Subject: Robot arm for our toy-picking booths

Hello,

We run booths at fairs and in shopping centres where a robot picks a plush toy from a table and hands it to a visitor. We need a six-axis collaborative robot arm with a spoon gripper, 300 a year. The toys are about 90 mm across and weigh up to 150 g. Later we will fit other tools, so the arm must carry 5 kg at an ISO 9409-1-50-4-M6 flange.

It picks from its own table, between 400 and 1,100 mm from the base axis, with the tool pointing down. It also holds a toy out over a counter, with the flange 1,250 mm from that axis. Every joint should manage 100°/s, and the arm should return to a taught point within 1 mm. The table top is aluminium profile with slots for M8 every 40 mm. Two people set the arm up, so keep it under 60 kg.

Visitors stand within reach, so contact has to stay within ISO/TS 15066. If the power fails, the arm must hold its position with the full load. If control is lost at full speed, every joint must come to rest without damage.

The booths are indoors, with a 230 V, 16 A socket and air at 6 bar. The controls go in a separate cabinet under the table, and the arm must unplug from it. Between events a booth may stand unplugged for six months, and it must then start without being taught again.

Our own fitters do the repairs with hand tools. They should be able to change any failed motor on site within half a day.

The arms will be built by a small machine builder. It can have simple tooling made, but nothing that needs thousands of pieces to justify it, and it has no automated assembly.

Regards,
Booth operations

---

**Reach first, because it sets every torque**

At the counter the flange stands 1,250 mm out. The hand will take about 130 mm, so the wrist works at 1,120 mm. Links that only just add up to that would be nearly straight there, where a small radial move needs a large joint speed. I take 700 mm for the upper arm and 600 mm for the forearm, which leaves the elbow about 60° from straight at the counter. The elbow stops 15° short of straight, so the wrist reaches √(700² + 600² + 2 × 700 × 600 × cos 15°) = 1,289 mm. With 129.5 mm from wrist to flange, that makes 1,418 mm.

The near edge of the table decides the layout. With both links in one plane, a pick at 400 mm closes the elbow to about 35°, and tubes of 100 and 80 mm would overlap for some 140 mm from the joint. So I set the forearm beside the upper arm, with 113 mm between their axes. The tubes clear each other by 23 mm and their flanges by 7 mm. The hand then sits 284 mm to the side of the base axis, and a pick at 400 mm folds the elbow to 156°, inside its limit of 175°.

**Motors that a fitter can change**

Integrated joints would be neater, but a failed one goes back to its maker as a unit. I use bought 200 V servos with brakes and absolute encoders, each driving a bought strain wave reducer. Planetary reducers lose on accuracy: 6 arcminutes of play at 1.42 m is 2.5 mm, against 1 mm allowed.

The shoulder is the hard case. The load asks 5 × 9.81 × 1.42 = 70 N m, and I estimate the whole at 209 N m with the arm's own weight. A size 32 unit is rated at 137 N m, so it has to be size 40, at 294 N m. A 750 W motor gives 2.4 × 160 = 384 N m before losses and about 288 after them. Its brake holds 384 N m.

At the elbow the load asks 5 × 9.81 × 0.73 = 36 N m. Some 6.7 kg of forearm, hand and tool, centred near 0.55 m, asks as much again. The size 25 unit is rated at 87 N m, and the 400 W motor's brake holds 1.27 × 100 = 127 N m.

The forearm roll needs only about 12 N m with the hand bent square, against 24. Its bearing decides the size instead: forearm and load tilt it with about 65 N m at rest and an estimated 112 as the elbow speeds up. A size 17 unit is rated for 64, so I use size 20 with the large output bearing, rated for 172. The wrist bend needs about 10 N m of its 22. The flange axis has 7.8 N m, enough for 5 kg held 100 mm off centre (4.9 N m).

**Two motors that cannot sit on their axes**

The base turns 165° each way, and a cable loop round the outside would sweep the table. The cables therefore rise through a hollow size 32 reducer. The 750 W motor hangs beside it and drives it through a 35:42 toothed belt, 120:1 in all, which gives 150°/s at 3,000 rpm. A slotted beam lets the motor slide 2.5 mm each way to tension the belt.

At the wrist, a 124 mm motor on the bend axis would point at the upper tube, which is only 63 mm from the forearm's axis. I lay the motor in the end of the forearm tube and turn the corner with mitre gears.

**Tubes, castings and the small pieces**

The links are 6061 tubes, 100 × 4 and 80 × 3 mm. Stiffness sets them: the 5 kg load bends the upper tube enough to lower the flange by about 0.3 mm, and the forearm tube adds 0.1 mm. Each end is bored for a turned flange, then bonded, pinned and screwed, so the pin sets the twist while the epoxy cures.

The seven housings are hollow and have bores on several sides. Milling the base from solid would start with a 40 kg block (269 × 198 × 281 mm) and end with side walls of 5.5 mm. At 300 a year a pattern is reasonable, so they are sand cast in A356, with draft from a parting on the centre plane, and machined where they mate. Flanges, collars and caps are turned from 6061, except the tool flange, which is C45 steel. Brackets are laser-cut steel. The cable covers are odd shapes that must go on over a finished loom, so they are sintered in PA12, which needs no tool.

The table slots take only M8, so the base stands on a 284 × 390 mm plate with six M8 screws. Their rows are 120 mm apart, three slots.

**When control is lost**

Base, shoulder and elbow run into urethane buffers inside the joints, four degrees past their limits. At 3.6 J/cm³, the shoulder's 42 cm³ takes 151 J against an estimated 143 J. The base takes 107 J against 102, and the elbow 56 J against 51. Steel blocks, or a sliding steel dog at the base, carry the force. The wrist bend has a pin in a groove, but its buffers are too small: 0.76 cm³ takes 2.7 J, while 10 N m of weight over 14° gives 2.4 J and the 5 kg at 180°/s another 0.4 J, before hand and rotor are counted. They need a larger section, and the groove with them.

Roll and flange could make full turns, but a runaway there would wind up the cables or the air hoses. So I give up the full turn: the roll goes 115° each way and the flange 135°. A lug milled on the forearm socket, and one on the tool flange, runs in a groove of the joint's collar and meets a buffer four degrees past the limit. At the roll I estimate 0.45 kg m², which is 2.2 J at 180°/s, and 12 N m of weight over 14° adds 2.9 J. The buffer's 1.76 cm³ takes 6.3 J against these 5.1 J. At the flange 0.62 cm³ takes 2.2 J against an estimated 1.3 J. The wrist bends both ways, so the hand still points in every direction, and the two spoons repeat every half turn. A later tool without that symmetry loses a quarter turn.

**Cables, and the gripper**

Through the base the loom is tied on the axis at two points 242 mm apart, so it twists 165 / 0.242 = 680° a metre each way. Only fine single wires and thin pairs go there. A conduit loops over the shoulder, and open loops pass the elbow, roll and wrist. Two connectors on the rear panel join the arm to the cabinet.

The gripper is a bought angular air gripper with 0.5 N m a jaw. At the middle of the spoon, 80 mm from the pivot, that presses with 6.2 N. With a friction of 0.3, two parallel spoons hold 3.7 N, against 1.5 N for a toy. Round a 90 mm toy each spoon stands about 17° open, and as tan 17° = 0.31, friction alone then holds nothing; the spoons' hollows have to. Its two air hoses climb outside the arm from a valve off the robot, tied to both tubes. Unlike the cables, they do sweep the table as the base turns, so they must still be rerouted, through the base or from above.

**Building and mending it**

The base is fitted out while it is open underneath, and its loom goes up through the hollow axis before the turret is lowered. Most drives are built on the bench; the roll motor goes straight into its housing. Each tube flange is screwed to its socket before the tube goes on, because the tube would then be in the way of a straight driver. The looms part at plugs in the turret, behind the shoulder cap and under a forearm hatch.

For a repair, the shoulder and elbow motors come off with their flanges while short screws keep the reducers in place. The arm must be propped first. The brake leaves with the motor, so a prop bolted to the table must carry the arm. The roll motor is the worst, because the forearm has to come off. The buffers of its stop are glued in over four of the collar's screws, and those of the flange axis over two. To reach either motor, the fitter prises them out, and he glues in new ones afterwards.

**Against the brief**

- 5 kg at the flange: met by calculation, in holding torque, at the shoulder, roll, wrist bend and flange axis. The elbow carries 36 + 36 = 72 N m of its 87, and whether the padding and the loops' cover stay within the other 15 is to be checked. On a level table weight puts no torque on the base axis, but it tilts the base bearing with over 200 N m, and that bearing's rating is still to be confirmed.
- Picking from 400 to 1,100 mm: met. The elbow works between 156° and 70°.
- 1,250 mm at the counter: met, with 1,418 mm.
- 100°/s: met. The shoulder is slowest at 120°/s, and needs 3,200 rpm from a motor rated at 3,000 and allowed 5,000.
- Return within 1 mm: to be tested.
- Table slots and tool flange: met in size, with M8 screws in every third slot, and four M6 threads on a 50 mm circle round a 31.5 mm recess. Whether the slots hold when the shoulder's stop is hit, with 15 kN × 0.074 m = 1.1 kN m, is to be worked out.
- Unplugging from a separate cabinet: met on the arm's side, with two latched connectors. The cabinet itself is still to be designed.
- Under 60 kg: met so far, at about 50 kg estimated. That leaves 10 kg for the padding and cover, which are still to be weighed.
- ISO/TS 15066: missed until the arm has its padding and the loops their cover. At full stretch the base alone can swing the flange at nearly 4 m/s, far too fast beside people, so the controller must slow the arm. Contact is sensed only from motor current, the open cable loops can snag, and the 23 mm gap between the links can trap a finger. Touch-sensitive padding must stop the arm and keep fingers out of the gap, and the loops need a stretch cover; their weight loads the shoulder and the elbow. How thick the padding must be for the arm's stopping distance, and how it fits at the gap, is to be worked out; then contact is to be measured.
- Holding on power failure: met by the brake ratings: 384 N m against 209 at the shoulder, 127 against 72 at the elbow, 32 against 12 at the roll and 10 at the wrist bend, and 16 against 4.9 at the flange axis.
- Rest without damage: missed, because the wrist bend's buffers are too small and none of the stops keeps the arm from striking the table. All six joints have buffered stops; these are to be tested, and the three large buffers have only 5 to 9% in hand. A safety monitor apart from the controller must cut the motors' power above 110°/s, above the flange speed that is safe beside people or past a joint's limit, and sooner near the table, so that the brakes close. The energy left for the buffers, with the padding's weight included, and the stopping distance are to be worked out.
- 230 V, 16 A: to be tested with the cabinet's drives. The motors' rated 2,150 W is within the socket's 3,680 W, but losses and peaks come on top.
- Air at 6 bar: met, as the gripper gives its 0.5 N m a jaw at that pressure. The hoses' route stays open.
- Toys: to be tested for grip. The spoons need a lining with more friction, or deeper hollows, unless the present 9 mm hollows prove enough for a 90 mm toy.
- Simple tooling for 300 a year: met, with patterns for seven sand castings and drilling jigs.
- Six months unplugged: met. 2.4 Ah at 0.2 mA lasts 500 days.
- Any motor in half a day: missed for shoulder and elbow until the prop is designed. It must hold the arm at whatever angle the failed motor left it, against up to 209 − 70 = 139 N m at the shoulder with the load taken off, plus what the padding and the loops' cover add. The other motors are to be tested, the roll motor first, with the time that the glue of its new buffers takes to set.

Two more things stay open. The cable maker must confirm the twist through the base. With the arm folded, the forearm's cables do not fit in the 23 mm gap, so the controller must limit the roll there.

The padding, the loops' cover, the monitor, the prop, the wrist bend's larger buffers and the air hoses' new route are not in the model that follows yet, and the arm cannot be released without them.

design.py (build123d, millimetres) builds the pieces and their assembly, and ends with product, the parts list, where each made piece names the folder of its shop programs. Its other words: bodies: what moves as one, the first standing still; joins: how the copies of a body hold; joints: a tree, each at 0 in the pose drawn; stops: copies that meet at the end of a range; couples: gears, screws, belts and cables; order: each copy with the way it comes from, and how far; show: about six seconds of the product at work; stands: false if it is held, hung or bolted down; mounted: what a wall, door or bench holds; carries: the load of its use; yearly: how many are made in a year; spec: the ratings, loads, sizes and flows of such a product; drives: what moves each axis; tools: tool points with their payload; unit: two parts of one bought reducer or screw; harnesses: wires and cables with their ends, holds and runs, cut to length; tolerances: datums, sizes and fits that matter, by piece. Part 1 of 4:

FILE: design.py
"""Six-axis robot arm with tube links, on its adapter plate, with a spoon gripper."""
import math
from dataclasses import dataclass, replace
from functools import cache

from build123d import *


# ---------------------------------------------------------------- axes
PLATE_T = 15
SHOULDER_H = 420  # J2 above the foot
UPPER_ARM = 700  # J2 to J3
FOREARM = 600  # J3 to J5
UPPER_SIDE = 76  # upper tube beside J1
FORE_SIDE = 189  # J4 beside J1
HAND_SIDE = 95  # J6 beside J4
POSE = {"J1": 9, "J2": -17.7, "J3": -108.3, "J4": 0, "J5": -36, "J6": -14}
LIMITS = {"J1": (-165, 165), "J2": (-95, 70), "J3": (-175, -15), "J4": (-115, 115), "J5": (-115, 115), "J6": (-135, 135)}
OVERRUN = 4  # degrees from a limit to the buffer of its hard stop
MARK_W, MARK_DEPTH = 3, 1.5  # zero notches

# ---------------------------------------------------------------- shop sizes
PITCH = {3: 0.5, 4: 0.7, 5: 0.8, 6: 1, 8: 1.25, 10: 1.5, 12: 1.75}
TAP_DRILL = {3: 2.5, 4: 3.3, 5: 4.2, 6: 5, 8: 6.8, 10: 8.5, 12: 10.2}
CLEAR = {3: 3.4, 4: 4.5, 5: 5.5, 6: 6.6, 8: 9, 10: 11, 12: 13.5}
HEAD_BORE = {3: 6.5, 4: 7.5, 5: 9.5, 6: 11, 8: 14, 10: 18, 12: 19.5}
KEYS = {8: (3, 1.8, 10), 14: (5, 3, 12), 19: (6, 3.5, 12)}  # by shaft, as servo makers cut them: width, depth in the shaft, length
FIT = 0.04  # off the diameter of a spigot
GLUE_GAP = 0.2  # off the diameter of a bonded spigot
LEAD = 0.5  # lead-in chamfer
DOWEL_PRESS = 0.02  # off the diameter of a hole that grips a dowel
REAM_STOCK, REAM_PAST = 0.2, 1.5  # a reamer's drill is so much smaller and, in a blind hole, deeper
DRAFT = math.tan(math.radians(1.2))
UP = (Align.CENTER, Align.CENTER, Align.MIN)
DOWN = (Align.CENTER, Align.CENTER, Align.MAX)
CUT = Mode.SUBTRACT


@dataclass(frozen=True)
class Motor:
    """AC servo with brake and absolute encoder; z = 0 on its mounting face, the shaft toward +z."""
    watts: int
    torque: float
    side: float
    length: float
    flange: float
    cap: float
    pilot: float
    circle: float
    screw: int
    shaft: int
    shaft_l: float
    end_screw: int
    grams: int


@dataclass(frozen=True)
class Reducer:
    """Strain wave cup unit with a crossed roller bearing; z = 0 on the flange's motor side, the output toward +z."""
    size: int
    ratio: int
    torque: float
    flange_d: float
    flange_t: float
    length: float
    body_d: float
    pilot_d: float
    circle: float
    count: int
    screw: int
    out_d: float
    out_circle: float
    out_count: int
    out_screw: int
    shaft_in: float  # how far the input shaft reaches in
    grams: int
    tilt: int  # N m that its bearing is rated for


MOTOR = {
    "J1": Motor(750, 2.4, 80, 150, 8, 28, 70, 90, 5, 19, 35, 5, 3000),
    "J2": Motor(750, 2.4, 80, 190, 8, 30, 70, 90, 5, 19, 35, 5, 3400),
    "J3": Motor(400, 1.27, 60, 160, 7, 34, 50, 70, 4, 14, 30, 5, 1700),
    "J4": Motor(100, 0.32, 40, 124, 5, 36, 30, 46, 3, 8, 25, 3, 700),
    "J5": Motor(100, 0.32, 40, 124, 5, 36, 30, 46, 3, 8, 25, 3, 700),
    "J6": Motor(50, 0.16, 40, 92, 5, 22, 30, 46, 3, 8, 25, 3, 530),
}
GEAR = {
    "J2": Reducer(40, 160, 294, 160, 16, 66.5, 127, 110, 144, 10, 8, 90, 68, 8, 10, 13, 3500, 450),
    "J3": Reducer(25, 100, 87, 107, 10, 46, 86, 67, 96, 10, 5, 58, 42, 8, 8, 15, 1100, 156),  # the high-torque series
    "J4": Reducer(20, 100, 40, 98, 10, 38, 80, 56, 89, 12, 3, 70, 62, 12, 4, 15, 1100, 172),  # the series with a large output bearing
    "J5": Reducer(17, 100, 24, 79, 8, 37, 63, 48, 71, 6, 4, 38, 27, 6, 5, 14, 460, 64),
    "J6": Reducer(14, 100, 7.8, 73, 7, 34, 56, 38, 65, 6, 4, 31, 23, 6, 4, 15, 320, 41),
}
M1, M2, M3, M4, M5, M6 = MOTOR.values()
G2, G3, G4, G5, G6 = GEAR.values()
PILOT_L, RECESS, REGISTER = 3, 3.5, 2  # pilots of motors and reducers, their recesses, the recess for an output
MOTOR_GROOVE = (34, 1.15)  # for the O-ring round the pilot of a wrist motor
KEEPERS = {"J2": (5, 126)}  # two screws that keep the reducer in its casting while the motor is off: thread and angle
# Hollow strain wave unit of J1, size 32; z = 0 on its seat
G1_FLANGE_D, G1_FLANGE_T, G1_CIRCLE, G1_BODY_D, G1_DEPTH = 147, 11, 132, 115, 32.5
G1_OUT_Z, G1_OUT_D, G1_OUT_CIRCLE, G1_BORE, G1_SHAFT = 25, 97, 72, 36, 44
G1_IN_Z, G1_IN_D, G1_IN_CIRCLE = -39.5, 54, 45
BELT_PITCH, BELT_W, BELT_TEETH, BIG_TEETH, SMALL_TEETH, BELT_CENTRES = 5, 15, 67, 42, 35, 71.03
MITRE_MODULE, MITRE_TEETH, MITRE_FACE, MITRE_FRONT, MITRE_BACK, MITRE_WEB = 1.25, 20, 5, 9.5, 21, 2.5

# ---------------------------------------------------------------- base; z = 0 under the foot
PLATE_X0, PLATE_X1, PLATE_W = -118, 166, 390
FOOT_X0, FOOT_W, FOOT_T, FOOT_PITCH = -104, 198, 20, 160
BASE_D, BASE_H, BASE_WALL = 190, 281, 5.5
BOX_X, BOX_W, BOX_H, BOX_RIM = 163, 140, 239, 9
WINDOW_W, WINDOW_Z0, WINDOW_Z1 = 115, 29, 221  # passes the J1 motor on its plate
J1_SEAT, SHELF_Z, SEAT_D = 240, 228, 149
LUG_X, LUG_Y, LUG_OUT, LUG_Z, EARTH_Z = 115, 49, 55.5, 158, 138
J1_MOTOR_Z, BELT_Z, BELT_TAKE_UP = 166, 192.5, 2.5  # the motor plate slides so far each way
SLIDE_X0, SLIDE_X1, SLIDE_T = 27, 132, 8  # that plate
BEAM_X1, BEAM_W, BEAM_H, BEAM_LIP = 141, 112, 16, 5  # the beam that carries it
PANEL_T, PANEL_Z0, PANEL_Z1 = 4, 23, 232
SOCKET_Y, SOCKET_Z = 31, 112
BOARD_W, BOARD_H, BOARD_T, BOARD_Z, STANDOFF = 84, 40, 1.6, 193, 10
HATCH_W, HATCH_H, HATCH_T, HATCH_Z = 112, 60, 2, 191  # the battery cover
DISC_D, DISC_T, DISC_WEB, DISC_RIM, DISC_HUB, DISC_SPIGOT, TURRET_CIRCLE = 174, 18, 8, 14, 124, 120, 150
LINER_D, LINER_WALL, LINER_L, LINER_FLANGE_D, LINER_FLANGE_T, LINER_TIE = 32, 2, 106, 56, 3, 14
AXIS_TIE_Z, STAY_BOSS_X, STAY_BOSS_Z, BASE_BUNDLE = 45, -69, 10, 15  # the loom's lower tie on J1, the boss of its stay, and the braided loom
EARTH_BAR_T, EARTH_TIE_Z = 5, 58
# J1 stop: a lug under the output flange meets the finger of a steel dog, which slides under a keeper in a trough of the base against the buffers on its far side
J1_LUG, J1_LUG_H, J1_LUG_R = 10, 12, 72  # degrees, height, inner radius
TROUGH_R, TROUGH_W, TROUGH_H, TROUGH_TOP, TROUGH_WALL = 81.5, 16, 30.4, 248, 10
TROUGH_HALF, TROUGH_END = 92, 16  # degrees to the middle of its round end, and of metal beyond that
BASE_MOUTH, KEEPER_Z = 2 * TROUGH_R + TROUGH_W, J1_SEAT + G1_FLANGE_T
TROUGH_Z = KEEPER_Z - TROUGH_H

# ---------------------------------------------------------------- turret; z = 0 under its skirt
TURRET_Z = J1_SEAT + G1_OUT_Z + DISC_T
RING_Z = SHOULDER_H - TURRET_Z
SKIRT_D, SKIRT_H, RING_D = 214, 13, 187
RING_FRONT, RING_BACK, TURRET_FLOOR = -38, 10, 12
PEDESTAL_BACK, DECK_Z = 7, 33  # the deck clears the arm at the end of its buffers' stroke
LEDGE_HIGH, LEDGE_LOW, DECK_FALL = 58, 33, 0.03
LEDGE_FALL = (LEDGE_HIGH - LEDGE_LOW) / (SKIRT_D / 2 + RING_FRONT)
PORT_Y, PORT_L, PORT_W, PORT_R, SCREW_WAY = -68, 60, 32, 12, 16
J2_GEAR_Y = -22
RING_WEB = RING_BACK - J2_GEAR_Y - G2.flange_t
J2_FLANGE_T, J2_BOSS_D = 14, 106

# ---------------------------------------------------------------- upper arm; x along it, z along J2
SHOULDER_D, SHOULDER_Z0, SHOULDER_Z1, SHOULDER_NECK = 150, 11.5, 141, 113
J2_OUT = J2_GEAR_Y + G2.length
SHOULDER_WEB, SHOULDER_MOUTH, SHOULDER_LIP, CAP_T = 11, 116, 12, 6
CAP_SLOT_R, CAP_SLOT_W, CAP_SLOT_TURN = 40, 20, -30  # open to the rim, so that the cap slides on round the loom
BELL_D, BELL_WALL, BELL_Z, J2_RIB, J2_WASHER_T = 180, 5, 57, 17, 2  # the bell that shuts in the J2 stop, and the degrees of its stop rib
BELL_FLOOR, BELL_FACED = 53, 131  # the cast floor over the buffers, and the faced one over the reducer
ELBOW_D, ELBOW_Z0, ELBOW_Z1, ELBOW_NECK, ELBOW_BORE = 124, 12, 135, 90, 108
J3_GEAR_Z, ELBOW_WEB = 78, 12
ELBOW_END, LID_ROOM = 131, 132  # the drum is faced down to here, and so wide, for the elbow's shroud
WAY_W, WAY_ENDS = 18, (91, 197)  # the loom's way along the J3 screw circle, cut from the bore and from the motor flange
J3_SEAT = J3_GEAR_Z + G3.flange_t
ELBOW_MOUTH, J3_STOP_R, J3_PIN = 114, 50, (12, 60)
GUARD_TURN, GUARD_DEPTH, GUARD_WALL, GUARD_HEAD, GUARD_TAIL = -34, 34, 2.5, 63, -140
GUARD_EXIT = Plane((-82, 49, 3), (1, 0, 1), (-3, -1, 3))  # the bundle leaves its back here, tied to a tongue
WRIST_BUNDLE, FOREARM_BUNDLE, AXIS_BUNDLE = 15, 12, 10  # the sleeved cables of J4 to J6, of J5 and J6, and of one axis
CONDUIT_D, CLAMP_L, CLAMP_WALL, CLAMP_EAR, CLAMP_PITCH = 29.8, 20, 3.6, 10.5, 45  # the conduit over J2 and the clamps of its ends


@dataclass(frozen=True)
class Hood:
    """Covers an opening in z = 0, and clamps the conduit onto a cradle; the conduit leaves toward +x."""
    tail: float
    reach: float
    high: float
    tilt: float

    @property
    def mouth(self):
        return Plane(Pos(self.reach, 0, self.high) * Rot(0, 90 - self.tilt, 0))

    @property
    def spots(self):
        return [*grid([self.reach - CLAMP_L / 2], both(CLAMP_PITCH / 2)), (self.tail - 6, 0)]


HOODS = {"Port": Hood(-34, 47, 21, 0), "Shoulder": Hood(-18, 40, 26, 12)}
J2_LEAD_EXIT = Plane((10, -18, 9), (0, 1, 2), (0, -2, 1))  # in the side of the port hood


@dataclass(frozen=True)
class Link:
    """A tube and the flanges that are bonded, pinned and screwed into its bored ends."""
    tube_d: float
    wall: float
    flange_d: float
    circle: float
    count: int
    pilot_d: float
    pilot_l: float
    spigot_l: float
    set_screw: int
    set_at: float

    @property
    def seat_d(self):
        return self.tube_d - 2 * self.wall + 1


UPPER = Link(100, 4, 116, 108, 12, 96, 16, 45, 6, 11)
FORE = Link(80, 3, 96, 88, 8, 76, 8, 40, 4, 5)
FLANGE_T, SPIGOT_WALL = 6, 4
LINK_PIN, TUBE_PIN_AT, TUBE_PIN_TURN, TUBE_SCREW_TURN = (3, 8), 20, 90, 45  # on the far side of each tube end, a pin between two screws
CLIP_THREADS_AT, CLIP_THREADS_TURN = (45, 105), -55  # two spare threads in the upper tube, from its elbow end
UPPER_TUBE_L = UPPER_ARM - SHOULDER_NECK - ELBOW_NECK - 2 * FLANGE_T

# ---------------------------------------------------------------- elbow, forearm, wrist, hand; x forward, z along J3 or J5
BARREL_D, BARREL_X0, J4_GEAR_X, BARREL_MOUTH, MOTOR_SEAT = 96, -44, 39, 64, 58
J4_MOTOR_X = J4_GEAR_X + G4.shaft_in - M4.shaft_l
J3_OUT = J3_GEAR_Z + G3.length - FORE_SIDE
HUB_D, HUB_WEB, HUB_TOP, HUB_MOUTH = 66, 23, 52, 56
SHROUD_Z, SHROUD_T, SHROUD_BOSS = ELBOW_END + 1 - FORE_SIDE, 3.5, 84  # the disc over the drum's end that shuts in the J3 stop
WING_W, WING_Z1 = 28, -27  # the lug that holds the stop pin
J4_OUT = J4_GEAR_X + G4.length
FORE_SOCKET_L, FORE_SOCKET_WEB = 23, 8
WRIST_NECK, WRIST_D, WRIST_FACE, J5_GEAR_Z = 53, 82, -22, 26
J5_GEAR_TURN = 19  # the reducer's threads pass beside the motor's
FORE_TUBE_X = J4_OUT + FORE_SOCKET_L + FLANGE_T
FORE_TUBE_L = FOREARM - WRIST_NECK - FLANGE_T - FORE_TUBE_X
ENTRY_X, ENTRY_L, ENTRY_W, ENTRY_R, ENTRY_TURN, ENTRY_SLOPE, ENTRY_BORE_D = 316, 84, 36, 9, 135, 30, FOREARM_BUNDLE + 2  # the hatch over the wrist's plugs
ENTRY_T, ENTRY_RIM = 2.5, 13
ENTRY_SLANT = Pos(FORE.tube_d / 2 - FORE.wall / 2, 0, -22) * Rot(0, -ENTRY_SLOPE, 0)
J5_MOTOR_X = -MITRE_FRONT - MITRE_WEB - M5.shaft_l
CHAMBER_D, BEARING_D, BEARING_W, BEARING_Z = 30, 16, 5, 15
JOURNAL_D, BEARING_SEAT = 8.008, BEARING_D + 0.01  # m5 and H7: the inner rings are pressed on, the outer rings slide in against their shoulders
WRIST_CAP_D, WRIST_CAP_T, CAP_ROOM = 48, 7, 56
MOTOR_POCKET, SHAFT_WAY, PINION_WAY = 42, 13, (28, 34)
WRIST_WINDOW = (-30, 30, 14)  # its middle along J5, length, width
WRIST_NOTCH = (-31, 22, 20, 6.5)  # opens the window's roof: its middle along the forearm, length, width, corner
HAND_X0, HAND_X1, HAND_W, HAND_Z0, HAND_Z1, NOSE_D = -36, 72, 60, -30.5, 26, 76
J5_OUT = J5_GEAR_Z + G5.length - HAND_SIDE
HAND_WEB, HAND_ROOM, HAND_HUB_D, HAND_SEAT = 6, 45, 54, 38
COVER_X1, COVER_T, TIE_BOSS = 42, 8, (64, -40)
J5_PIN, J5_BOSS_D, J5_TRACK_W, J5_TRACK_DEPTH, J5_TRACK_HALF = (6, 20), 20, 8, 7.5, 180 - J5_GEAR_TURN  # the hand's stop pin, and its groove in the J5 collar
J6_SPIGOT_D, J6_MOTOR_X, J6_SOCKETS_X = 56, HAND_X1 - REGISTER, (25, 6)
J6_GEAR_X = J6_MOTOR_X + M6.shaft_l - G6.shaft_in
COLLAR_SUNK = {"J4": 17, "J5": 12.5, "J6": 17.5}  # seats of the reducers' screws
# Tool flange to ISO 9409-1-50-4-M6
TOOL_D, TOOL_T, TOOL_CIRCLE, TOOL_RECESS, TOOL_WEB = 63, 15.5, 50, 31.5, 5
FLANGE_X = J6_GEAR_X + G6.length + TOOL_T

# ---------------------------------------------------------------- tool; z away from the flange, x along the bar
BAR_L, BAR_W, BAR_T, BAR_MID_L, BAR_MID_W, BAR_SLOT = 250, 26, 14, 76, 64, (84, 74, 5.5)
BAR_SPIGOT = TOOL_RECESS - 3 * FIT
SPACER_W, SPACER_L, TONGUE_L = 30, 48, 36
GRIPPER = (42, 24, 58)
GRIPPER_Z, GRIPPER_TURN = BAR_T + SPACER_L, 30
JAW_X, JAW_Z, JAW_T, JAW_W, JAW_L, JAW_SEAT = 9, 52, 8, 10, 28, 11.5  # pivot, section, length, and where the spoon begins
JAW_PINION_R, RACK_L = 6, 16
JAW_SHUT, JAW_OPEN = -6.5, 30  # degrees from parallel; shut, the spoons' tips meet
SPOON_T, SPOON_STEM, SPOON_BOWL_X, SPOON_DEPTH, SPOON_ALONG, SPOON_ACROSS = 2, 13, 69, 9, 60, 24
SHEET_T = 3  # cable brackets and tie plates


# ---------------------------------------------------------------- hard stops, all inside their joints
# The buffers are hard urethane rubber, two layers deep; they take 3.6 J/cm3 as they give a third of their length, and swell into their channels.
# With 5 kg at full reach and speed, the rotor's inertia, gravity over the stroke and no brake:
#   J1 102 J into 30 cm3 over 22 degrees, 8 kN;  J2 143 J into 42 cm3 over 18 degrees, 15 kN;  J3 51 J into 15 cm3 over 19 degrees, 7 kN
#   and in one layer: J4 5.1 J into 1.76 cm3 over 14 degrees;  J6 1.3 J into 0.62 cm3 over 7 degrees
# Dowels take the shear of each block, and its screws the tipping.
@dataclass(frozen=True)
class Arc:
    """Part of a ring; +x is its middle."""
    r0: float
    r1: float
    angle: float
    t: float


ARCS = {"j1_stop_dog": Arc(73.8, 89.2, 60, 30), "j1_buffer": Arc(76.5, 87, 66, 15), "j1_stop_keeper": Arc(58, 89, 200, 5),
        "j2_stop_block": Arc(65, 82, 62, 40), "j2_buffer": Arc(66.5, 81.5, 54, 20),
        "j3_stop_block": Arc(44, 56, 60, 30), "j3_buffer": Arc(45, 55, 59, 15), "j5_buffer": Arc(33, 38, 41, 6),
        "j4_buffer": Arc(41, 46.5, 42, 10), "j6_buffer": Arc(30, 35, 22, 10)}
BUFFER_SHORE = 95  # Shore A
STOP_LUG = {"J4": Arc(41, 46, 12, 13), "J6": Arc(29, 35, 12, 19)}  # on the forearm socket and the tool flange; each runs in a groove of its joint's collar
STOP_GROOVE = {"J4": (43.5, -75), "J6": (32.5, -90)}  # its radius, and the lug's angle at 0; opposite, between two screws, the groove is interrupted
STOP_GROOVE_W, STOP_GROOVE_DEPTH, STOP_GROOVE_HALF = 7, 12, 165
DOG_FINGER = replace(ARCS["j1_stop_dog"], r0=81, angle=2 * (180 - LIMITS["J1"][1] - OVERRUN) - J1_LUG, t=47)
KEEPER_NOTCH = replace(ARCS["j1_stop_keeper"], r0=DOG_FINGER.r0 - 1, angle=64)
BLOCK_SCREW, BLOCK_DOWEL = {"J2": 8, "J3": 5}, {"J2": (8, 28), "J3": (6, 20)}
MIDDLE = {joint: sum(ends) / 2 for joint, ends in LIMITS.items()}


# ---------------------------------------------------------------- hole patterns
@dataclass(frozen=True)
class Holes:
    """Holes of one kind that enter a face; the face's z points out of the metal."""
    face: Plane
    spots: list
    d: float
    depth: float
    thread: int = 0
    thread_depth: float = 0
    blind: bool = False
    head_d: float = 0
    head_depth: float = 0
    reamed: bool = False
    sink_d: float = 0

    @property
    def seats(self):
        """Where the heads of the screws bear."""
        return [self.face.location * Pos(x, y, -self.head_depth) for x, y in self.spots]


def top(z):
    return Plane((0, 0, z), (1, 0, 0), (0, 0, 1))


def under(z):
    return Plane((0, 0, z), (1, 0, 0), (0, 0, -1))


def ahead(x, z=0):
    return Plane((x, 0, z), (0, 1, 0), (1, 0, 0))


def behind(x, z=0):
    return Plane((x, 0, z), (0, -1, 0), (-1, 0, 0))


def polar(r, angle):
    return r * math.cos(math.radians(angle)), r * math.sin(math.radians(angle))


def ring(d, count, start=0):
    return [polar(d / 2, start + 360 * k / count) for k in range(count)]


def grid(xs, ys):
    return [(x, y) for x in xs for y in ys]


def both(size):
    return -size, size


def clear(face, spots, screw, depth, sunk=0):
    return Holes(face, spots, CLEAR[screw], depth, head_d=HEAD_BORE[screw] if sunk else 0, head_depth=sunk)


def tapped(face, spots, screw, depth, blind=True):
    return Holes(face, spots, TAP_DRILL[screw], depth + 3 * PITCH[screw] * blind, screw, depth, blind)


def reamed(face, spots, d, depth, blind=False):
    return Holes(face, spots, d, depth, blind=blind, reamed=True)


def flange_spots(gear):
    return ring(gear.circle, gear.count)


def output_spots(gear):
    return ring(gear.out_circle, gear.out_count, 180 / gear.out_count)


def motor_spots(motor):
    return ring(motor.circle, 4, 45)


def link_spots(link):
    return ring(link.circle, link.count, 180 / link.count)


def link_dowel_spot(link):
    return [polar(link.circle / 2, 90 / link.count)]


def radial(face, d, angle, z):
    """The plane that touches a cylinder about the face's z axis."""
    return Plane(face.location * Rot(0, 0, angle) * Pos(d / 2, 0, z) * Rot(0, 90, 0))


def set_screw_holes(face, link):
    """Radial threads round a neck, between its flange screws."""
    wall = (link.flange_d - link.pilot_d) / 2
    return [tapped(radial(face, link.flange_d, 360 * k / link.count, -link.set_at), [(0, 0)], link.set_screw, wall + 1, False) for k in range(link.count)]


def neck_dowel(face, link):
    return reamed(face, link_dowel_spot(link), LINK_PIN[0], LINK_PIN[1] / 2 + 1, True)


def spigot_holes(link):
    """For the pin and the two screws of a tube's end."""
    pin, *screws = (radial(Plane.XY, link.seat_d, TUBE_PIN_TURN + turn, FLANGE_T + TUBE_PIN_AT) for turn in (0, *both(TUBE_SCREW_TURN)))
    return [reamed(pin, [(0, 0)], LINK_PIN[0] - DOWEL_PRESS, SPIGOT_WALL + 1), *(tapped(face, [(0, 0)], 3, SPIGOT_WALL + 1, False) for face in screws)]


def tube_holes(link, length, start=0):
    holes = []
    for z in (TUBE_PIN_AT, length - TUBE_PIN_AT):
        pin, *screws = (radial(Plane.XY, link.tube_d, TUBE_PIN_TURN - start + turn, z) for turn in (0, *both(TUBE_SCREW_TURN)))
        holes += [reamed(pin, [(0, 0)], LINK_PIN[0], link.wall), *(replace(clear(face, [(0, 0)], 3, link.wall), sink_d=SINK_D) for face in screws)]
    return holes


def keeper_spots(joint):
    return ring(GEAR[joint].circle, 2, KEEPERS[joint][1])


def keeper_holes(joint):
    """In the reducer's flange, under the motor flange."""
    screw = KEEPERS[joint][0]
    return clear(under(0), [(x, -y) for x, y in keeper_spots(joint)], screw, GEAR[joint].flange_t, screw + 2)


def block_spots(joint, third, turn=0):
    """A stop block's screws stand one third, and its dowels two thirds, of the way from a screw of the reducer to the next."""
    block = ARCS[f"{joint.lower()}_stop_block"]
    return [polar((block.r0 + block.r1) / 2, turn + angle) for angle in both(120 * third / GEAR[joint].count)]


def block_holes(joint):
    high, screw, (pin, length) = ARCS[f"{joint.lower()}_stop_block"].t, BLOCK_SCREW[joint], BLOCK_DOWEL[joint]
    return {"screws": clear(top(high), block_spots(joint, 1), screw, high, screw + 1), "dowels": reamed(under(0), block_spots(joint, 2), pin - DOWEL_PRESS, length / 2 + 1, True)}


def block_seat(joint, face, web):
    return {"stop": tapped(face, block_spots(joint, 1, 180), BLOCK_SCREW[joint], web, False), "stop dowels": reamed(face, block_spots(joint, 2, 180), BLOCK_DOWEL[joint][0], web)}


def flange_thickness(joint):
    return MOTOR[joint].shaft_l - GEAR[joint].shaft_in


def collar_top(gear):
    return gear.length - PILOT_L


FOOT_SPOTS = grid(both(FOOT_PITCH / 2), both(FOOT_PITCH / 2))
DOWEL_SPOTS = grid([135], both(84))
PANEL_SPOTS = grid(both(63), (34, 96, 158, 220))
SOCKET_SPOTS = [(side + y, SOCKET_Z + z) for side in both(SOCKET_Y) for y, z in grid(both(16), both(41.5))]  # size 10B housings
BOARD_SPOTS = grid(both(BOARD_W / 2 - 4.5), both(BOARD_H / 2 - 4.5))
CELL_Y = 9.5
CELL_HOLDER_SPOTS = [(-23.25 * side, CELL_Y + 6 * side) for side in both(1)]
HATCH_SPOTS = [(y, HATCH_Z + z) for y, z in grid(both(HATCH_W / 2 - 5), both(22))]
TURRET_SPOTS = [polar(TURRET_CIRCLE / 2, a) for a in (25, 68, 112, 155, 255, 285)]
RING_FACE = Plane((0, RING_BACK, RING_Z), (0, 0, 1), (0, 1, 0))
LEDGE = Plane((0, PORT_Y, LEDGE_HIGH + LEDGE_FALL * (PORT_Y - RING_FRONT)), (1, 0, 0), (0, -LEDGE_FALL, 1))
CAP_SPOTS = ring(132, 4, CAP_SLOT_TURN + 15)
CAP_WINDOW = Plane(Rot(0, 0, CAP_SLOT_TURN) * Pos(CAP_SLOT_R, 0, CAP_T) * Rot(0, 0, -90))
J1_SPOTS = ring(G1_CIRCLE, 12, -75)
J1_FREE_SPOTS, J1_KEEPER_SPOTS = J1_SPOTS[:6], J1_SPOTS[6:]
J3_KEEPER_SPOTS = flange_spots(G3)[3:6]  # in the loom's way; their short screws also keep the reducer while the motor is off
LINER_SPOTS = ring(LINER_FLANGE_D - 9, 2, 90)
EARTH_SPOTS = grid(both(7), (126, 114, 102, 90))
GUARD_SPOTS = [polar(58, a) for a in (55, 88)]
ELBOW_BRACKET_SPOTS = grid(both(10), [39.5])
WRIST_CAP_SPOTS = ring(39, 4, 45)
WRIST_TIE_SPOT = (0, 19)
COVER_SPOTS = grid((-24, 35), both(26.2))
TOOL_SPOTS, PIN_SPOT = ring(TOOL_CIRCLE, 4, 45), [(TOOL_CIRCLE / 2, 0)]
SPACER_PITCH, CLIP_SPOT = 18, (-36, -6)
GRIPPER_SPOTS = grid((10, 28), [0])
FINGER_SPOTS = grid((4, 12), [0])
STAY_SPOTS, SLIDE_SPOTS, LUG_SPOTS = grid([STAY_BOSS_X - 8], both(9)), grid([123], both(28)), grid(both(LUG_Y), [LUG_Z])
SHOULDER_STAY_SPOTS, SHOULDER_EARTH_SPOT = grid([4], both(8)), (17, 0)
J3_PIN_SPOT, J5_PIN_SPOT = polar(J3_STOP_R, -MIDDLE["J3"]), (G5.circle / 2, 0)
ENTRY_SCREWS = [(0, (ENTRY_L + ENTRY_RIM) / 2), *grid(both(24), [-(ENTRY_L + ENTRY_RIM) / 2])]  # angle and place along the tube
SINK_D = 7  # takes an ISO 10642 M3 head just under the surface
SHOULDER_FACE, ELBOW_FACE = ahead(SHOULDER_NECK, UPPER_SIDE), behind(-ELBOW_NECK, UPPER_SIDE)

HOLES = {
    "adapter_plate": {
        "table": clear(top(PLATE_T), grid((-98, 22, 142), both(172)), 8, PLATE_T, 8.5),
        "foot": tapped(top(PLATE_T), FOOT_SPOTS, 12, PLATE_T, False),
        "dowels": reamed(top(PLATE_T), DOWEL_SPOTS, 8 - DOWEL_PRESS, PLATE_T)},
    "base": {
        "foot": clear(top(FOOT_T + 3), FOOT_SPOTS, 12, FOOT_T + 3, 6.5),
        "dowels": reamed(under(0), DOWEL_SPOTS, 8, FOOT_T + 2),
        "reducer": tapped(top(J1_SEAT), J1_SPOTS, 5, J1_SEAT - SHELF_Z + 2),
        "panel": tapped(ahead(BOX_X), PANEL_SPOTS, 4, 8),
        "lugs": tapped(ahead(LUG_X), LUG_SPOTS, 6, 14, False),
        "earth": tapped(ahead(LUG_X), grid(both(LUG_Y), [EARTH_Z]), 6, 14, False),
        "stay": tapped(under(STAY_BOSS_Z), STAY_SPOTS, 4, FOOT_T - STAY_BOSS_Z, False)},
    "j1_output_flange": {
        "output": clear(top(DISC_WEB), ring(G1_OUT_CIRCLE, 12), 5, DISC_WEB),
        "tube": tapped(top(DISC_WEB), LINER_SPOTS, 4, DISC_WEB, False),
        "turret": tapped(top(DISC_T), TURRET_SPOTS, 8, DISC_RIM, False)},
    "j1_motor_beam": {
        "lugs": clear(ahead(BEAM_X1), LUG_SPOTS, 6, BEAM_X1 - LUG_X, 12),
        "tension": clear(ahead(BEAM_X1), [(0, J1_MOTOR_Z + SLIDE_T / 2)], 4, BEAM_LIP)},
    "j1_motor_plate": {"tension": tapped(ahead(SLIDE_X1), [(0, SLIDE_T / 2)], 4, 11)},
    "turret": {
        "flange": clear(top(TURRET_FLOOR), TURRET_SPOTS, 8, TURRET_FLOOR),
        "reducer": tapped(RING_FACE, flange_spots(G2), G2.screw, RING_WEB, False),
        "keepers": tapped(RING_FACE, keeper_spots("J2"), KEEPERS["J2"][0], RING_WEB, False),
        **block_seat("J2", RING_FACE, RING_WEB),
        "hood": tapped(LEDGE.offset(2), HOODS["Port"].spots, 4, 10)},
    "shoulder_socket": {
        "output": clear(top(J2_OUT + SHOULDER_WEB), output_spots(G2), G2.out_screw, SHOULDER_WEB),
        "cap": tapped(top(SHOULDER_Z1), CAP_SPOTS, 4, 7),
        "stay": tapped(top(J2_OUT + SHOULDER_WEB), SHOULDER_STAY_SPOTS, 4, SHOULDER_WEB, False),
        "earth": tapped(top(J2_OUT + SHOULDER_WEB), [SHOULDER_EARTH_SPOT], 6, SHOULDER_WEB, False),
        "tube": tapped(SHOULDER_FACE, link_spots(UPPER), 4, 10),
        "dowel": neck_dowel(SHOULDER_FACE, UPPER)},
    "shoulder_cap": {"screws": clear(top(CAP_T), CAP_SPOTS, 4, CAP_T), "hood": tapped(CAP_WINDOW, HOODS["Shoulder"].spots, 4, CAP_T + 2, False)},
    **{name: {"screws": clear(top(FLANGE_T), link_spots(link), 4, FLANGE_T), "dowel": reamed(top(FLANGE_T), link_dowel_spot(link), LINK_PIN[0] - DOWEL_PRESS, FLANGE_T)}
       for name, link in (("upper_tube_flange", UPPER), ("forearm_tube_flange", FORE))},
    "elbow_socket": {
        "reducer": tapped(top(J3_SEAT + ELBOW_WEB), flange_spots(G3), G3.screw, ELBOW_WEB, False),
        **block_seat("J3", top(J3_SEAT + ELBOW_WEB), ELBOW_WEB),
        "guard": tapped(Plane(Rot(0, 0, GUARD_TURN) * under(ELBOW_Z0).location), [(x, -y) for x, y in GUARD_SPOTS], 4, 9),
        "tube": tapped(ELBOW_FACE, link_spots(UPPER), 4, 10),
        "dowel": neck_dowel(ELBOW_FACE, UPPER)},
    "elbow_housing": {
        "output": clear(top(J3_OUT + HUB_WEB), output_spots(G3), G3.out_screw, HUB_WEB),
        "reducer": tapped(ahead(J4_GEAR_X), flange_spots(G4), G4.screw, 8),
        "stop": reamed(top(WING_Z1 + 1), [J3_PIN_SPOT], J3_PIN[0] - DOWEL_PRESS, WING_Z1 + 1 - SHROUD_Z),
        "motor": tapped(ahead(J4_GEAR_X - RECESS), motor_spots(M4), M4.screw, flange_thickness("J4") - RECESS, False),
        "bracket": tapped(behind(BARREL_X0), ELBOW_BRACKET_SPOTS, 4, 8)},
    "forearm_socket": {
        "output": clear(top(FORE_SOCKET_WEB), output_spots(G4), G4.out_screw, FORE_SOCKET_WEB),
        "tube": tapped(top(FORE_SOCKET_L), link_spots(FORE), 4, 10),
        "dowel": neck_dowel(top(FORE_SOCKET_L), FORE)},
    "wrist_housing": {
        "tube": tapped(behind(-WRIST_NECK), link_spots(FORE), 4, 9.5),
        "dowel": neck_dowel(behind(-WRIST_NECK), FORE),
        "motor": tapped(behind(J5_MOTOR_X), motor_spots(M5), M5.screw, 6.5),
        "reducer": tapped(top(J5_GEAR_Z), ring(G5.circle, G5.count, J5_GEAR_TURN), G5.screw, 9.5),
        "cap": tapped(under(WRIST_FACE), WRIST_CAP_SPOTS, 3, 7)},
    "wrist_cap": {
        "screws": clear(top(WRIST_CAP_T), WRIST_CAP_SPOTS, 3, WRIST_CAP_T, 3.5),
        "tie": tapped(top(WRIST_CAP_T), [(WRIST_TIE_SPOT[0], -WRIST_TIE_SPOT[1])], 3, WRIST_CAP_T, False)},
    "hand": {
        "output": clear(top(J5_OUT + HAND_WEB), output_spots(G5), G5.out_screw, HAND_WEB),
        "reducer": tapped(ahead(HAND_X1), flange_spots(G6), G6.screw, 9.5),
        "cover": tapped(top(HAND_Z1), COVER_SPOTS, 3, 7),
        "stop": reamed(under(J5_OUT - REGISTER), [J5_PIN_SPOT], J5_PIN[0] - DOWEL_PRESS, 12),
        "tie": tapped(under(TIE_BOSS[1]), [(TIE_BOSS[0], 0)], 3, 7)},
    "j2_stop_block": block_holes("J2"),
    "j3_stop_block": block_holes("J3"),
    "elbow_cable_bracket": {"clip": tapped(ahead(SHEET_T), [(-29, 44)], 4, SHEET_T, False)},
    "hand_cover": {"screws": Holes(top(COVER_T), COVER_SPOTS, CLEAR[3], COVER_T)},
    "tool_flange": {
        "output": clear(top(TOOL_WEB), output_spots(G6), G6.out_screw, TOOL_WEB),
        "tool": tapped(top(TOOL_T), TOOL_SPOTS, 6, TOOL_T + REGISTER, False),
        "pin": reamed(top(TOOL_T), PIN_SPOT, 6, TOOL_T + REGISTER)},
    "tool_bar": {
        "flange": clear(top(BAR_T), TOOL_SPOTS, 6, BAR_T, 6.5),
        "spacer": clear(under(-PILOT_L), ring(SPACER_PITCH, 2, -GRIPPER_TURN), 5, BAR_T + PILOT_L, 7),
        "pin": reamed(top(BAR_T), PIN_SPOT, 6 - DOWEL_PRESS, BAR_T),
        "clip": tapped(top(BAR_T), [CLIP_SPOT], 4, 8)},
    "gripper_spacer": {
        "bar": tapped(under(-SPACER_L), ring(SPACER_PITCH, 2), 5, 12),
        "gripper": clear(Plane.ZX.offset(SPACER_W - GRIPPER[1] / 2), GRIPPER_SPOTS, 4, SPACER_W - GRIPPER[1])},
}
FLANGE_BOSS = {"J2": (J2_BOSS_D, J2_FLANGE_T, 1.5), "J6": (J6_SPIGOT_D - FIT, flange_thickness("J6") - REGISTER, LEAD)}  # its diameter, the rim's thickness, its chamfer
for joint in ("J2", "J3", "J6"):
    thick = flange_thickness(joint)
    rim = FLANGE_BOSS[joint][1] if joint in FLANGE_BOSS else thick
    HOLES[f"{joint.lower()}_motor_flange"] = {
        "reducer": clear(under(-rim), [(x, -y) for x, y in flange_spots(GEAR[joint]) if (x, y) not in J3_KEEPER_SPOTS], GEAR[joint].screw, rim, {"J2": 8.5, "J3": 5.5, "J6": 0}[joint]),
        "motor": tapped(under(-thick), motor_spots(MOTOR[joint]), MOTOR[joint].screw, 2 * MOTOR[joint].screw + 0.5)}
HOLES["j2_motor_flange"] |= {
    "jacking": tapped(under(-J2_FLANGE_T), [polar(G2.circle / 2, a) for a in (18, 54, 90, 198, 234, 270)], 5, J2_FLANGE_T, False),
    "grease": tapped(under(-flange_thickness("J2")), grid([0], both(47)), 6, flange_thickness("J2") - RECESS, False)}
for joint in ("J4", "J5", "J6"):
    gear = GEAR[joint]
    HOLES[f"{joint.lower()}_collar"] = {"screws": clear(top(collar_top(gear)), flange_spots(gear), gear.screw, collar_top(gear) - gear.flange_t, COLLAR_SUNK[joint])}
RADIAL = {  # drilled in a jig
    "shoulder_socket": set_screw_holes(SHOULDER_FACE, UPPER), "elbow_socket": set_screw_holes(ELBOW_FACE, UPPER), "forearm_socket": set_screw_holes(top(FORE_SOCKET_L), FORE),
    "upper_tube_flange": spigot_holes(UPPER), "forearm_tube_flange": spigot_holes(FORE),
    "upper_tube": tube_holes(UPPER, UPPER_TUBE_L) + [tapped(radial(Plane.XY, UPPER.tube_d, CLIP_THREADS_TURN, UPPER_TUBE_L - z), [(0, 0)], 4, UPPER.wall + 0.5, False) for z in CLIP_THREADS_AT],
    "forearm_tube": tube_holes(FORE, FORE_TUBE_L, ENTRY_TURN) + [tapped(radial(top(ENTRY_X - FORE_TUBE_X), FORE.tube_d, *at), [(0, 0)], 3, FORE.wall + 0.5, False) for at in ENTRY_SCREWS]}
# A notch on each side of every joint: face, angle, and the radii that it runs between. They line up at 0 (J3: -90), which finds the motor's turn
# after a flat cell; the encoder's own angle gives the rest
MARKS = {
    "base": {"J1": (top(BASE_H), 90, 93.5, 99)},
    "turret": {"J1": (under(0), -90, 95, 111), "J2": (RING_FACE, -60, 86, 98)},
    "shoulder_socket": {"J2": (under(SHOULDER_Z0), 60, 88.5, 94)},
    "elbow_socket": {"J3": (top(ELBOW_END), 90, 60, 66)},
    "elbow_housing": {"J3": (under(SHROUD_Z), 180, 60, 66)},
    "j4_collar": {"J4": (top(collar_top(G4)), 105, 47, 53)},
    "forearm_socket": {"J4": (under(-REGISTER), -105, 45, 52)},
    "j5_collar": {"J5": (top(collar_top(G5)), -J5_GEAR_TURN, 38, 45)},
    "hand": {"J5": (under(J5_OUT - REGISTER), 0, 42.5, 48)},
    "j6_collar": {"J6": (top(collar_top(G6)), 90, 33, 42)},
    "tool_flange": {"J6": (under(-REGISTER), -90, 30, 36)}}


# ---------------------------------------------------------------- turned sections: (outside, inside), each (radius, z) with z rising
def chamfered(points):
    """A chain of (radius, z) or (radius, z, chamfer), with the chamfers cut."""
    out = []
    for before, point, after in zip(points[-1:] + points, points, points[1:] + points[:1]):
        for other in (before, after) if len(point) > 2 else ():
            share = point[2] / math.dist(point[:2], other[:2])
            out.append(tuple(p + (o - p) * share for p, o in zip(point[:2], other)))
        if len(point) == 2:
            out.append(point)
    return out


def motor_flange_section(joint, outer_d, seal=None):
    gear, motor, thick = GEAR[joint], MOTOR[joint], flange_thickness(joint)
    r, pilot, recess = outer_d / 2, motor.pilot / 2, gear.pilot_d / 2
    outside = [(r, -thick, LEAD)]
    if joint in FLANGE_BOSS:
        d, rim, edge = FLANGE_BOSS[joint]
        outside = [(d / 2, -thick, edge), (d / 2, -rim), (r, -rim, LEAD)]
    if seal:
        lip = motor.shaft / 2 + 2
        bore = [(pilot, -thick, LEAD), (pilot, RECESS - thick), (lip, RECESS - thick), (lip, -RECESS - seal[1]), (seal[0] / 2, -RECESS - seal[1]), (seal[0] / 2, -RECESS, LEAD)]
    else:
        groove, floor = MOTOR_GROOVE[0] / 2, MOTOR_GROOVE[1] - thick
        bore = [(groove, -thick), (groove, floor), (pilot, floor, 0.3), (pilot, -RECESS)]
    return [*outside, (r, 0, LEAD)], [*bore, (recess, -RECESS), (recess, 0, LEAD)]


def collar_section(joint):
    gear = GEAR[joint]
    r, bore, high = gear.flange_d / 2, gear.body_d / 2 + 0.25, collar_top(gear)
    if joint == "J4":
        return [(r, gear.flange_t), (r, high, LEAD)], [(bore, gear.flange_t, LEAD), (bore, high, 0.3)]
    step, seat = gear.circle / 2 - 2.5, high - COLLAR_SUNK[joint]  # a skirt hides the reducer's flange, and the screws' pockets open inward
    return [(r + 1.5, 0.3), (r + 1.5, high, LEAD)], [(r + 0.1, 0.3, 0.3), (r + 0.1, gear.flange_t), (bore, gear.flange_t, LEAD), (bore, seat), (step, seat), (step, high, 0.3)]


def tube_section(link, length):
    r, seat, deep = link.tube_d / 2, link.seat_d / 2, link.spigot_l + 1
    end = [(seat, 0, LEAD), (seat, deep), (r - link.wall, deep + 1)]
    return [(r, 0), (r, length)], end + [(x, length - z, *lead) for x, z, *lead in reversed(end)]


def tube_flange_section(link):
    pilot, r, spigot = (link.pilot_d - FIT) / 2, link.flange_d / 2, (link.seat_d - GLUE_GAP) / 2
    bore, end = link.tube_d / 2 - link.wall - SPIGOT_WALL, FLANGE_T + link.spigot_l
    return ([(pilot, -link.pilot_l, LEAD), (pilot, 0), (r, 0, LEAD), (r, FLANGE_T, LEAD), (spigot, FLANGE_T), (spigot, end, 1)],
            [(bore, -link.pilot_l, 2), (bore, end, 1)])


SEALS = {"J2": (35, 7), "J3": (26, 6)}  # outside diameter and width
J5_SHAFT_Z0, J5_SHAFT_Z1 = -MITRE_BACK - BEARING_W, J5_GEAR_Z + G5.shaft_in
CAP_SEAT = WRIST_FACE - J5_SHAFT_Z0 + 0.15  # depth of the bearing's seat, with end play
J1_LUG_Z = DISC_T - DISC_RIM - J1_LUG_H
SECTION = {
    "j1_output_flange": (
        [(DISC_D / 2, J1_LUG_Z, LEAD), (DISC_D / 2, DISC_T, LEAD), ((DISC_SPIGOT - 3 * FIT) / 2, DISC_T), ((DISC_SPIGOT - 3 * FIT) / 2, DISC_T + 4, LEAD)],
        [(J1_LUG_R, J1_LUG_Z), (J1_LUG_R, -PILOT_L), (G1_OUT_D / 2, -PILOT_L, LEAD), (G1_OUT_D / 2, 0), (LINER_D / 2 + 0.15, 0, LEAD),
         (LINER_D / 2 + 0.15, DISC_WEB, LEAD), (55, DISC_WEB), (55, DISC_T + 4, 1)]),
    "j2_motor_flange": motor_flange_section("J2", G2.flange_d, SEALS["J2"]),
    "j3_motor_flange": motor_flange_section("J3", G3.flange_d + 0.4, SEALS["J3"]),
    "j6_motor_flange": motor_flange_section("J6", NOSE_D),
    "j4_collar": collar_section("J4"),
    "j5_collar": collar_section("J5"),
    "j6_collar": collar_section("J6"),
    "upper_tube": tube_section(UPPER, UPPER_TUBE_L),
    "forearm_tube": tube_section(FORE, FORE_TUBE_L),
    "upper_tube_flange": tube_flange_section(UPPER),
    "forearm_tube_flange": tube_flange_section(FORE),
    "shoulder_cap": (
        [(SHOULDER_MOUTH / 2 - 0.15, -2, LEAD), (SHOULDER_MOUTH / 2 - 0.15, 0), (SHOULDER_D / 2 - 1, 0), (SHOULDER_D / 2 - 1, CAP_T, 2)],
        [(0, -2), (0, CAP_T)]),
    "forearm_socket": (
        [(FORE.flange_d / 2, -REGISTER, 1), (FORE.flange_d / 2, FORE_SOCKET_L, LEAD)],
        [(G4.out_d / 2, -REGISTER, LEAD), (G4.out_d / 2, 0), (9, 0), (9, FORE_SOCKET_WEB), (FORE.pilot_d / 2, FORE_SOCKET_WEB), (FORE.pilot_d / 2, FORE_SOCKET_L, LEAD)]),
    "wrist_cap": (
        [((CHAMBER_D - FIT) / 2, -PILOT_L, LEAD), ((CHAMBER_D - FIT) / 2, 0), (WRIST_CAP_D / 2, 0), (WRIST_CAP_D / 2, WRIST_CAP_T, LEAD)],
        [(11, -PILOT_L), (11, -1), (BEARING_SEAT / 2, -1, 0.3), (BEARING_SEAT / 2, CAP_SEAT), (SHAFT_WAY / 2, CAP_SEAT), (SHAFT_WAY / 2, CAP_SEAT + 0.8), (0, CAP_SEAT + 0.8), (0, WRIST_CAP_T)]),
    "tool_flange": (
        [(TOOL_D / 2, -REGISTER, LEAD), (TOOL_D / 2, TOOL_T, 1)],
        [(G6.out_d / 2, -REGISTER, LEAD), (G6.out_d / 2, 0), (7, 0), (7, TOOL_WEB), (TOOL_RECESS / 2, TOOL_WEB), (TOOL_RECESS / 2, TOOL_T, LEAD)]),
    "j5_shaft": (
        [(JOURNAL_D / 2, J5_SHAFT_Z0, LEAD), (JOURNAL_D / 2, -MITRE_FRONT), (5, -MITRE_FRONT), (5, BEARING_Z), (JOURNAL_D / 2, BEARING_Z), (JOURNAL_D / 2, J5_SHAFT_Z1, LEAD)],
        [(0, J5_SHAFT_Z0), (0, J5_SHAFT_Z1)]),
}
HOLES["j5_shaft"] = {"end": tapped(top(J5_SHAFT_Z1), [(0, 0)], 3, 6.5)}
J5_KEYS_Z = (-(MITRE_FRONT + MITRE_BACK) / 2, J5_SHAFT_Z1 - 9)


# ---------------------------------------------------------------- features
def outline(points, plane=Plane.XY):
    """A closed sketch through (x, y) or (x, y, corner radius)."""
    face = Face(Wire.make_polygon([p[:2] for p in points]))
    for x, y, radius in (p for p in points if len(p) > 2):
        face = face.fillet_2d(radius, [min(face.vertices(), key=lambda v: math.dist((v.X, v.Y), (x, y)))])
    return plane * (face if face.normal_at().Z > 0 else -face)


def spin(points, face=Plane.XY, mode=Mode.ADD):
    """Revolves (radius, height) about the z axis of a face."""
    revolve(outline(points, Plane(face.origin, face.x_dir, -face.y_dir)), Axis(face.origin, face.z_dir), mode=mode)


def bore(face, d, depth, lead=0):
    """A flat-bottomed bore into a face, with a lead-in."""
    mouth = [(d / 2, -lead), (d / 2 + lead, 0)] if lead else [(d / 2, 0)]
    spin([(0, 0), (0, -depth), (d / 2, -depth), *mouth], face, CUT)


def pocket(face, at, length, width, radius, depth):
    with BuildSketch(face) as sketch:
        with Locations(at):
            RectangleRounded(length, width, radius)
    extrude(sketch.sketch, -depth, mode=CUT)

def drill(patterns):
    tools = []
    for holes in patterns:
        r = holes.d / 2
        steps = [(r, holes.depth)]
        if holes.thread:
            steps = [(holes.thread / 2, holes.thread_depth)] + steps * holes.blind
        if holes.reamed and holes.blind:
            steps.append((r - REAM_STOCK / 2, holes.depth + REAM_PAST))
        if holes.head_d:
            steps.insert(0, (holes.head_d / 2, holes.head_depth))
        starts = [0] + [depth for _, depth in steps]
        side = [p for (radius, depth), start in zip(steps, starts) for p in ((radius, -start), (radius, -depth))]
        if holes.sink_d:
            side[:1] = [(holes.sink_d / 2, 0), (r, r - holes.sink_d / 2)]
        tool = revolve(outline([(0, 0), *side, (0, side[-1][1] - 0.6 * side[-1][0] * holes.blind)], Plane.XZ), mode=Mode.PRIVATE)
        tools += [holes.face.location * Pos(x, y) * tool for x, y in holes.spots]
    add(tools, mode=CUT)


def notch(name):
    for face, angle, inner, outer in MARKS.get(name, {}).values():
        with BuildSketch(face) as sketch:
            with Locations(polar((inner + outer) / 2, angle)):
                SlotCenterToCenter(outer - inner, MARK_W, rotation=angle)
        extrude(sketch.sketch, -MARK_DEPTH, mode=CUT)


def sector(r0, r1, z0, z1, middle, angle, mode=Mode.ADD):
    """Part of a ring about the z axis."""
    revolve(Rot(0, 0, middle - angle / 2) * outline([(r0, z0), (r1, z0), (r1, z1), (r0, z1)], Plane.XZ), Axis.Z, angle, mode=mode)


def track(r, width, z0, z1, ends):
    """Cuts a groove with round ends about the z axis."""
    with BuildSketch(top(z0)) as sketch:
        SlotArc(Edge.make_circle(r, start_angle=ends[0], end_angle=ends[1]), width)
    extrude(sketch.sketch, z1 - z0, dir=(0, 0, 1), mode=CUT)


def arc_piece(name):
    arc = ARCS[name]
    with BuildPart() as piece:
        sector(arc.r0, arc.r1, 0, arc.t, 0, arc.angle)
        if name in HOLES:
            drill(HOLES[name].values())
    return piece.part


def drafted_block(x0, x1, width, z0, z1, drafted):
    """A block that grows toward the parting at y = 0 on the named sides."""
    def section(y, grow):
        a, b, c = (grow * (side in drafted) for side in ("x0", "z0", "z1"))
        return outline([(x0 - a, z0 - b), (x1, z0 - b), (x1, z1 + c), (x0 - a, z1 + c)], Plane.XZ.offset(y))
    with BuildPart() as block:
        loft([section(-width / 2, 0), section(0, DRAFT * width / 2), section(width / 2, 0)], ruled=True)
    return block.part


def keyseat(shaft, z):
    """A closed keyseat on the +x side of a shaft."""
    width, depth, length = KEYS[shaft]
    with BuildSketch(ahead(shaft / 2 - depth, z)) as sketch:
        SlotOverall(length, width, rotation=90)
    extrude(sketch.sketch, width, mode=CUT)


def keyway(shaft, z0, z1):
    """A bore with its keyway, through a hub."""
    width, depth, _ = KEYS[shaft]
    with Locations((0, 0, z0)):
        Cylinder(shaft / 2 + 0.01, z1 - z0, align=UP, mode=CUT)
        Box(shaft / 2 - depth + width + 0.2, width, z1 - z0, align=(Align.MIN, Align.CENTER, Align.MIN), mode=CUT)


def turned(name):
    """A turned piece with its holes."""
    outside, inside = SECTION[name]
    with BuildPart() as piece:
        spin(chamfered(outside + inside[::-1]))
        drill([*HOLES.get(name, {}).values(), *RADIAL.get(name, [])])
        notch(name)
    return piece.part


def stop_collar(joint):
    """A collar with the groove for a stop lug."""
    (r, turn), high = STOP_GROOVE[joint], collar_top(GEAR[joint])
    with BuildPart() as collar:
        add(turned(f"{joint.lower()}_collar"))
        track(r, STOP_GROOVE_W, high - STOP_GROOVE_DEPTH, high, [turn + end for end in both(STOP_GROOVE_HALF)])
    return collar.part


def lugged(name, joint):
    """A turned piece on a reducer's output, with the lug that runs in the collar's groove."""
    lug, low = STOP_LUG[joint], 1 - PILOT_L - STOP_GROOVE_DEPTH
    with BuildPart() as piece:
        add(turned(name))
        sector(lug.r0, lug.r1, low, low + lug.t, STOP_GROOVE[joint][1], lug.angle)
    return piece.part


# ---------------------------------------------------------------- sheet pieces
@dataclass(frozen=True)
class Sheet:
    """A flat piece on z = 0, with holes (x, y, d) and windows (x, y, length, width).
    An angle has its outer corner on the y axis: one leg lies along +x, the other rises along +z and is given at negative x."""
    t: float
    edge: list
    holes: list
    windows: list = ()
    bent: bool = False
    threads: list = ()  # (x, y, thread)


def strip(x0, x1, y0, y1, radius=3):
    return [(x0, y0, radius), (x1, y0, radius), (x1, y1, radius), (x0, y1, radius)]


def sized(spots, d):
    return [(x, y, d) for x, y in spots]


def mirrored(half):
    return half + [(x, -y, *r) for x, y, *r in reversed(half)]


STAY_X, STAY_H = -BASE_BUNDLE / 2, AXIS_TIE_Z - STAY_BOSS_Z + SHEET_T  # the corner of a cable stay, and how far from it the tie lies
SHOULDER_STAY_X, SHOULDER_STAY_Y, SHOULDER_STAY_H = -11, 20, 38
ELBOW_BRACKET_Y, GROMMET_SPOT, GROMMET_HOLE = 25, (-74, 17), 24
TIE_SPACER, WASHER_T, EARTH_WASHER_T = 3, 0.7, 0.5
WRIST_CLIP_SPOT, HAND_CLIP_SPOT = (-8.5, 7), (0, -46)
SHEET = {
    "rear_panel": Sheet(PANEL_T, strip(-BOX_W / 2 + 1, BOX_W / 2 - 1, PANEL_Z0, PANEL_Z1, 5),
                        sized(PANEL_SPOTS, CLEAR[4]), [*[(y, SOCKET_Z, 36, 66) for y in both(SOCKET_Y)], (0, HATCH_Z, BOARD_W + 6, HATCH_H - 8)],
                        threads=sized(SOCKET_SPOTS + HATCH_SPOTS, 4)),
    "battery_cover": Sheet(HATCH_T, strip(*both(HATCH_W / 2), HATCH_Z - HATCH_H / 2, HATCH_Z + HATCH_H / 2, 4),
                           sized(HATCH_SPOTS, CLEAR[4]) + [(x, y + BOARD_Z, CLEAR[3]) for x, y in BOARD_SPOTS]),
    "rating_plate": Sheet(0.8, strip(-37, 37, -29, 29, 2), sized(grid(both(33), both(25)), 2.5)),
    "j1_motor_plate": Sheet(SLIDE_T, strip(SLIDE_X0, SLIDE_X1, *both(M1.side / 2 + 1), 5), [(BELT_CENTRES, 0, M1.pilot + 0.3)],
                            threads=[(BELT_CENTRES + x, y, M1.screw) for x, y in motor_spots(M1)] + sized(SLIDE_SPOTS, 6)),
    "earth_bar": Sheet(
        EARTH_BAR_T, [(y, z, r) for z, y, r in mirrored([(EARTH_TIE_Z - 16, -14, 3), (EARTH_Z - 15, -14, 3), (EARTH_Z - 15, -56, 3), (EARTH_Z + 8, -56, 3), (EARTH_Z + 8, -40, 2), (EARTH_Z, -36, 2)])],
        sized(HOLES["base"]["earth"].spots, CLEAR[6]), [(0, EARTH_TIE_Z + z, 7, 4) for z in both(9)], threads=sized(EARTH_SPOTS, 4)),
    "base_cable_stay": Sheet(SHEET_T, strip(-STAY_H - 7, STAY_X - STAY_BOSS_X + 14, -15, 15), [(STAY_X - x, y, CLEAR[4]) for x, y in STAY_SPOTS],
                             [(-STAY_H, y, 7, 3) for y in both(9)], True),
    "shoulder_cable_stay": Sheet(
        SHEET_T, [(-SHOULDER_STAY_H - 14, -14, 3), (21, -14, 3), (21, 14, 3), (14 - SHOULDER_STAY_H, 14, 3), (14 - SHOULDER_STAY_H, SHOULDER_STAY_Y + 8, 3), (-SHOULDER_STAY_H - 14, SHOULDER_STAY_Y + 8, 3)],
        [(x - SHOULDER_STAY_X, y, CLEAR[4]) for x, y in SHOULDER_STAY_SPOTS], [(x - SHOULDER_STAY_H, SHOULDER_STAY_Y, 3, 7) for x in both(8.5)], True),
    "elbow_cable_bracket": Sheet(
        SHEET_T, [(-82, -76, 6), (-54, -76, 6), (-20, -20, 8), (20.5, -20, 4), (20.5, 20, 4), (-44, 20, 8), (-58, 34, 6),
                  (GROMMET_SPOT[0] + 8.5, 34, 1.5), (GROMMET_SPOT[0] + 8.5, 22), (GROMMET_SPOT[0] - 8.5, 22), (GROMMET_SPOT[0] - 8.5, 34, 1.5),  # the bundle is laid in through this gap
                  (-92, 34, 6), (-92, -10, 8), (-98, -44, 10)],
        [(y - ELBOW_BRACKET_Y, x, CLEAR[4]) for x, y in ELBOW_BRACKET_SPOTS] + [(*GROMMET_SPOT, GROMMET_HOLE)], [(-32, 0, 38, 23), *[(-66, y, 7, 3) for y in (-53, -69)]], True),
    "wrist_tie_plate": Sheet(SHEET_T, strip(-13, 12, -12, 13, 2), [(0, 0, CLEAR[3])], threads=[(*WRIST_CLIP_SPOT, 4)]),
    "hand_tie_plate": Sheet(SHEET_T, strip(-9, 9, HAND_CLIP_SPOT[1] - 6, 9, 4), [(0, 0, CLEAR[3])], threads=[(*HAND_CLIP_SPOT, 4)]),
}
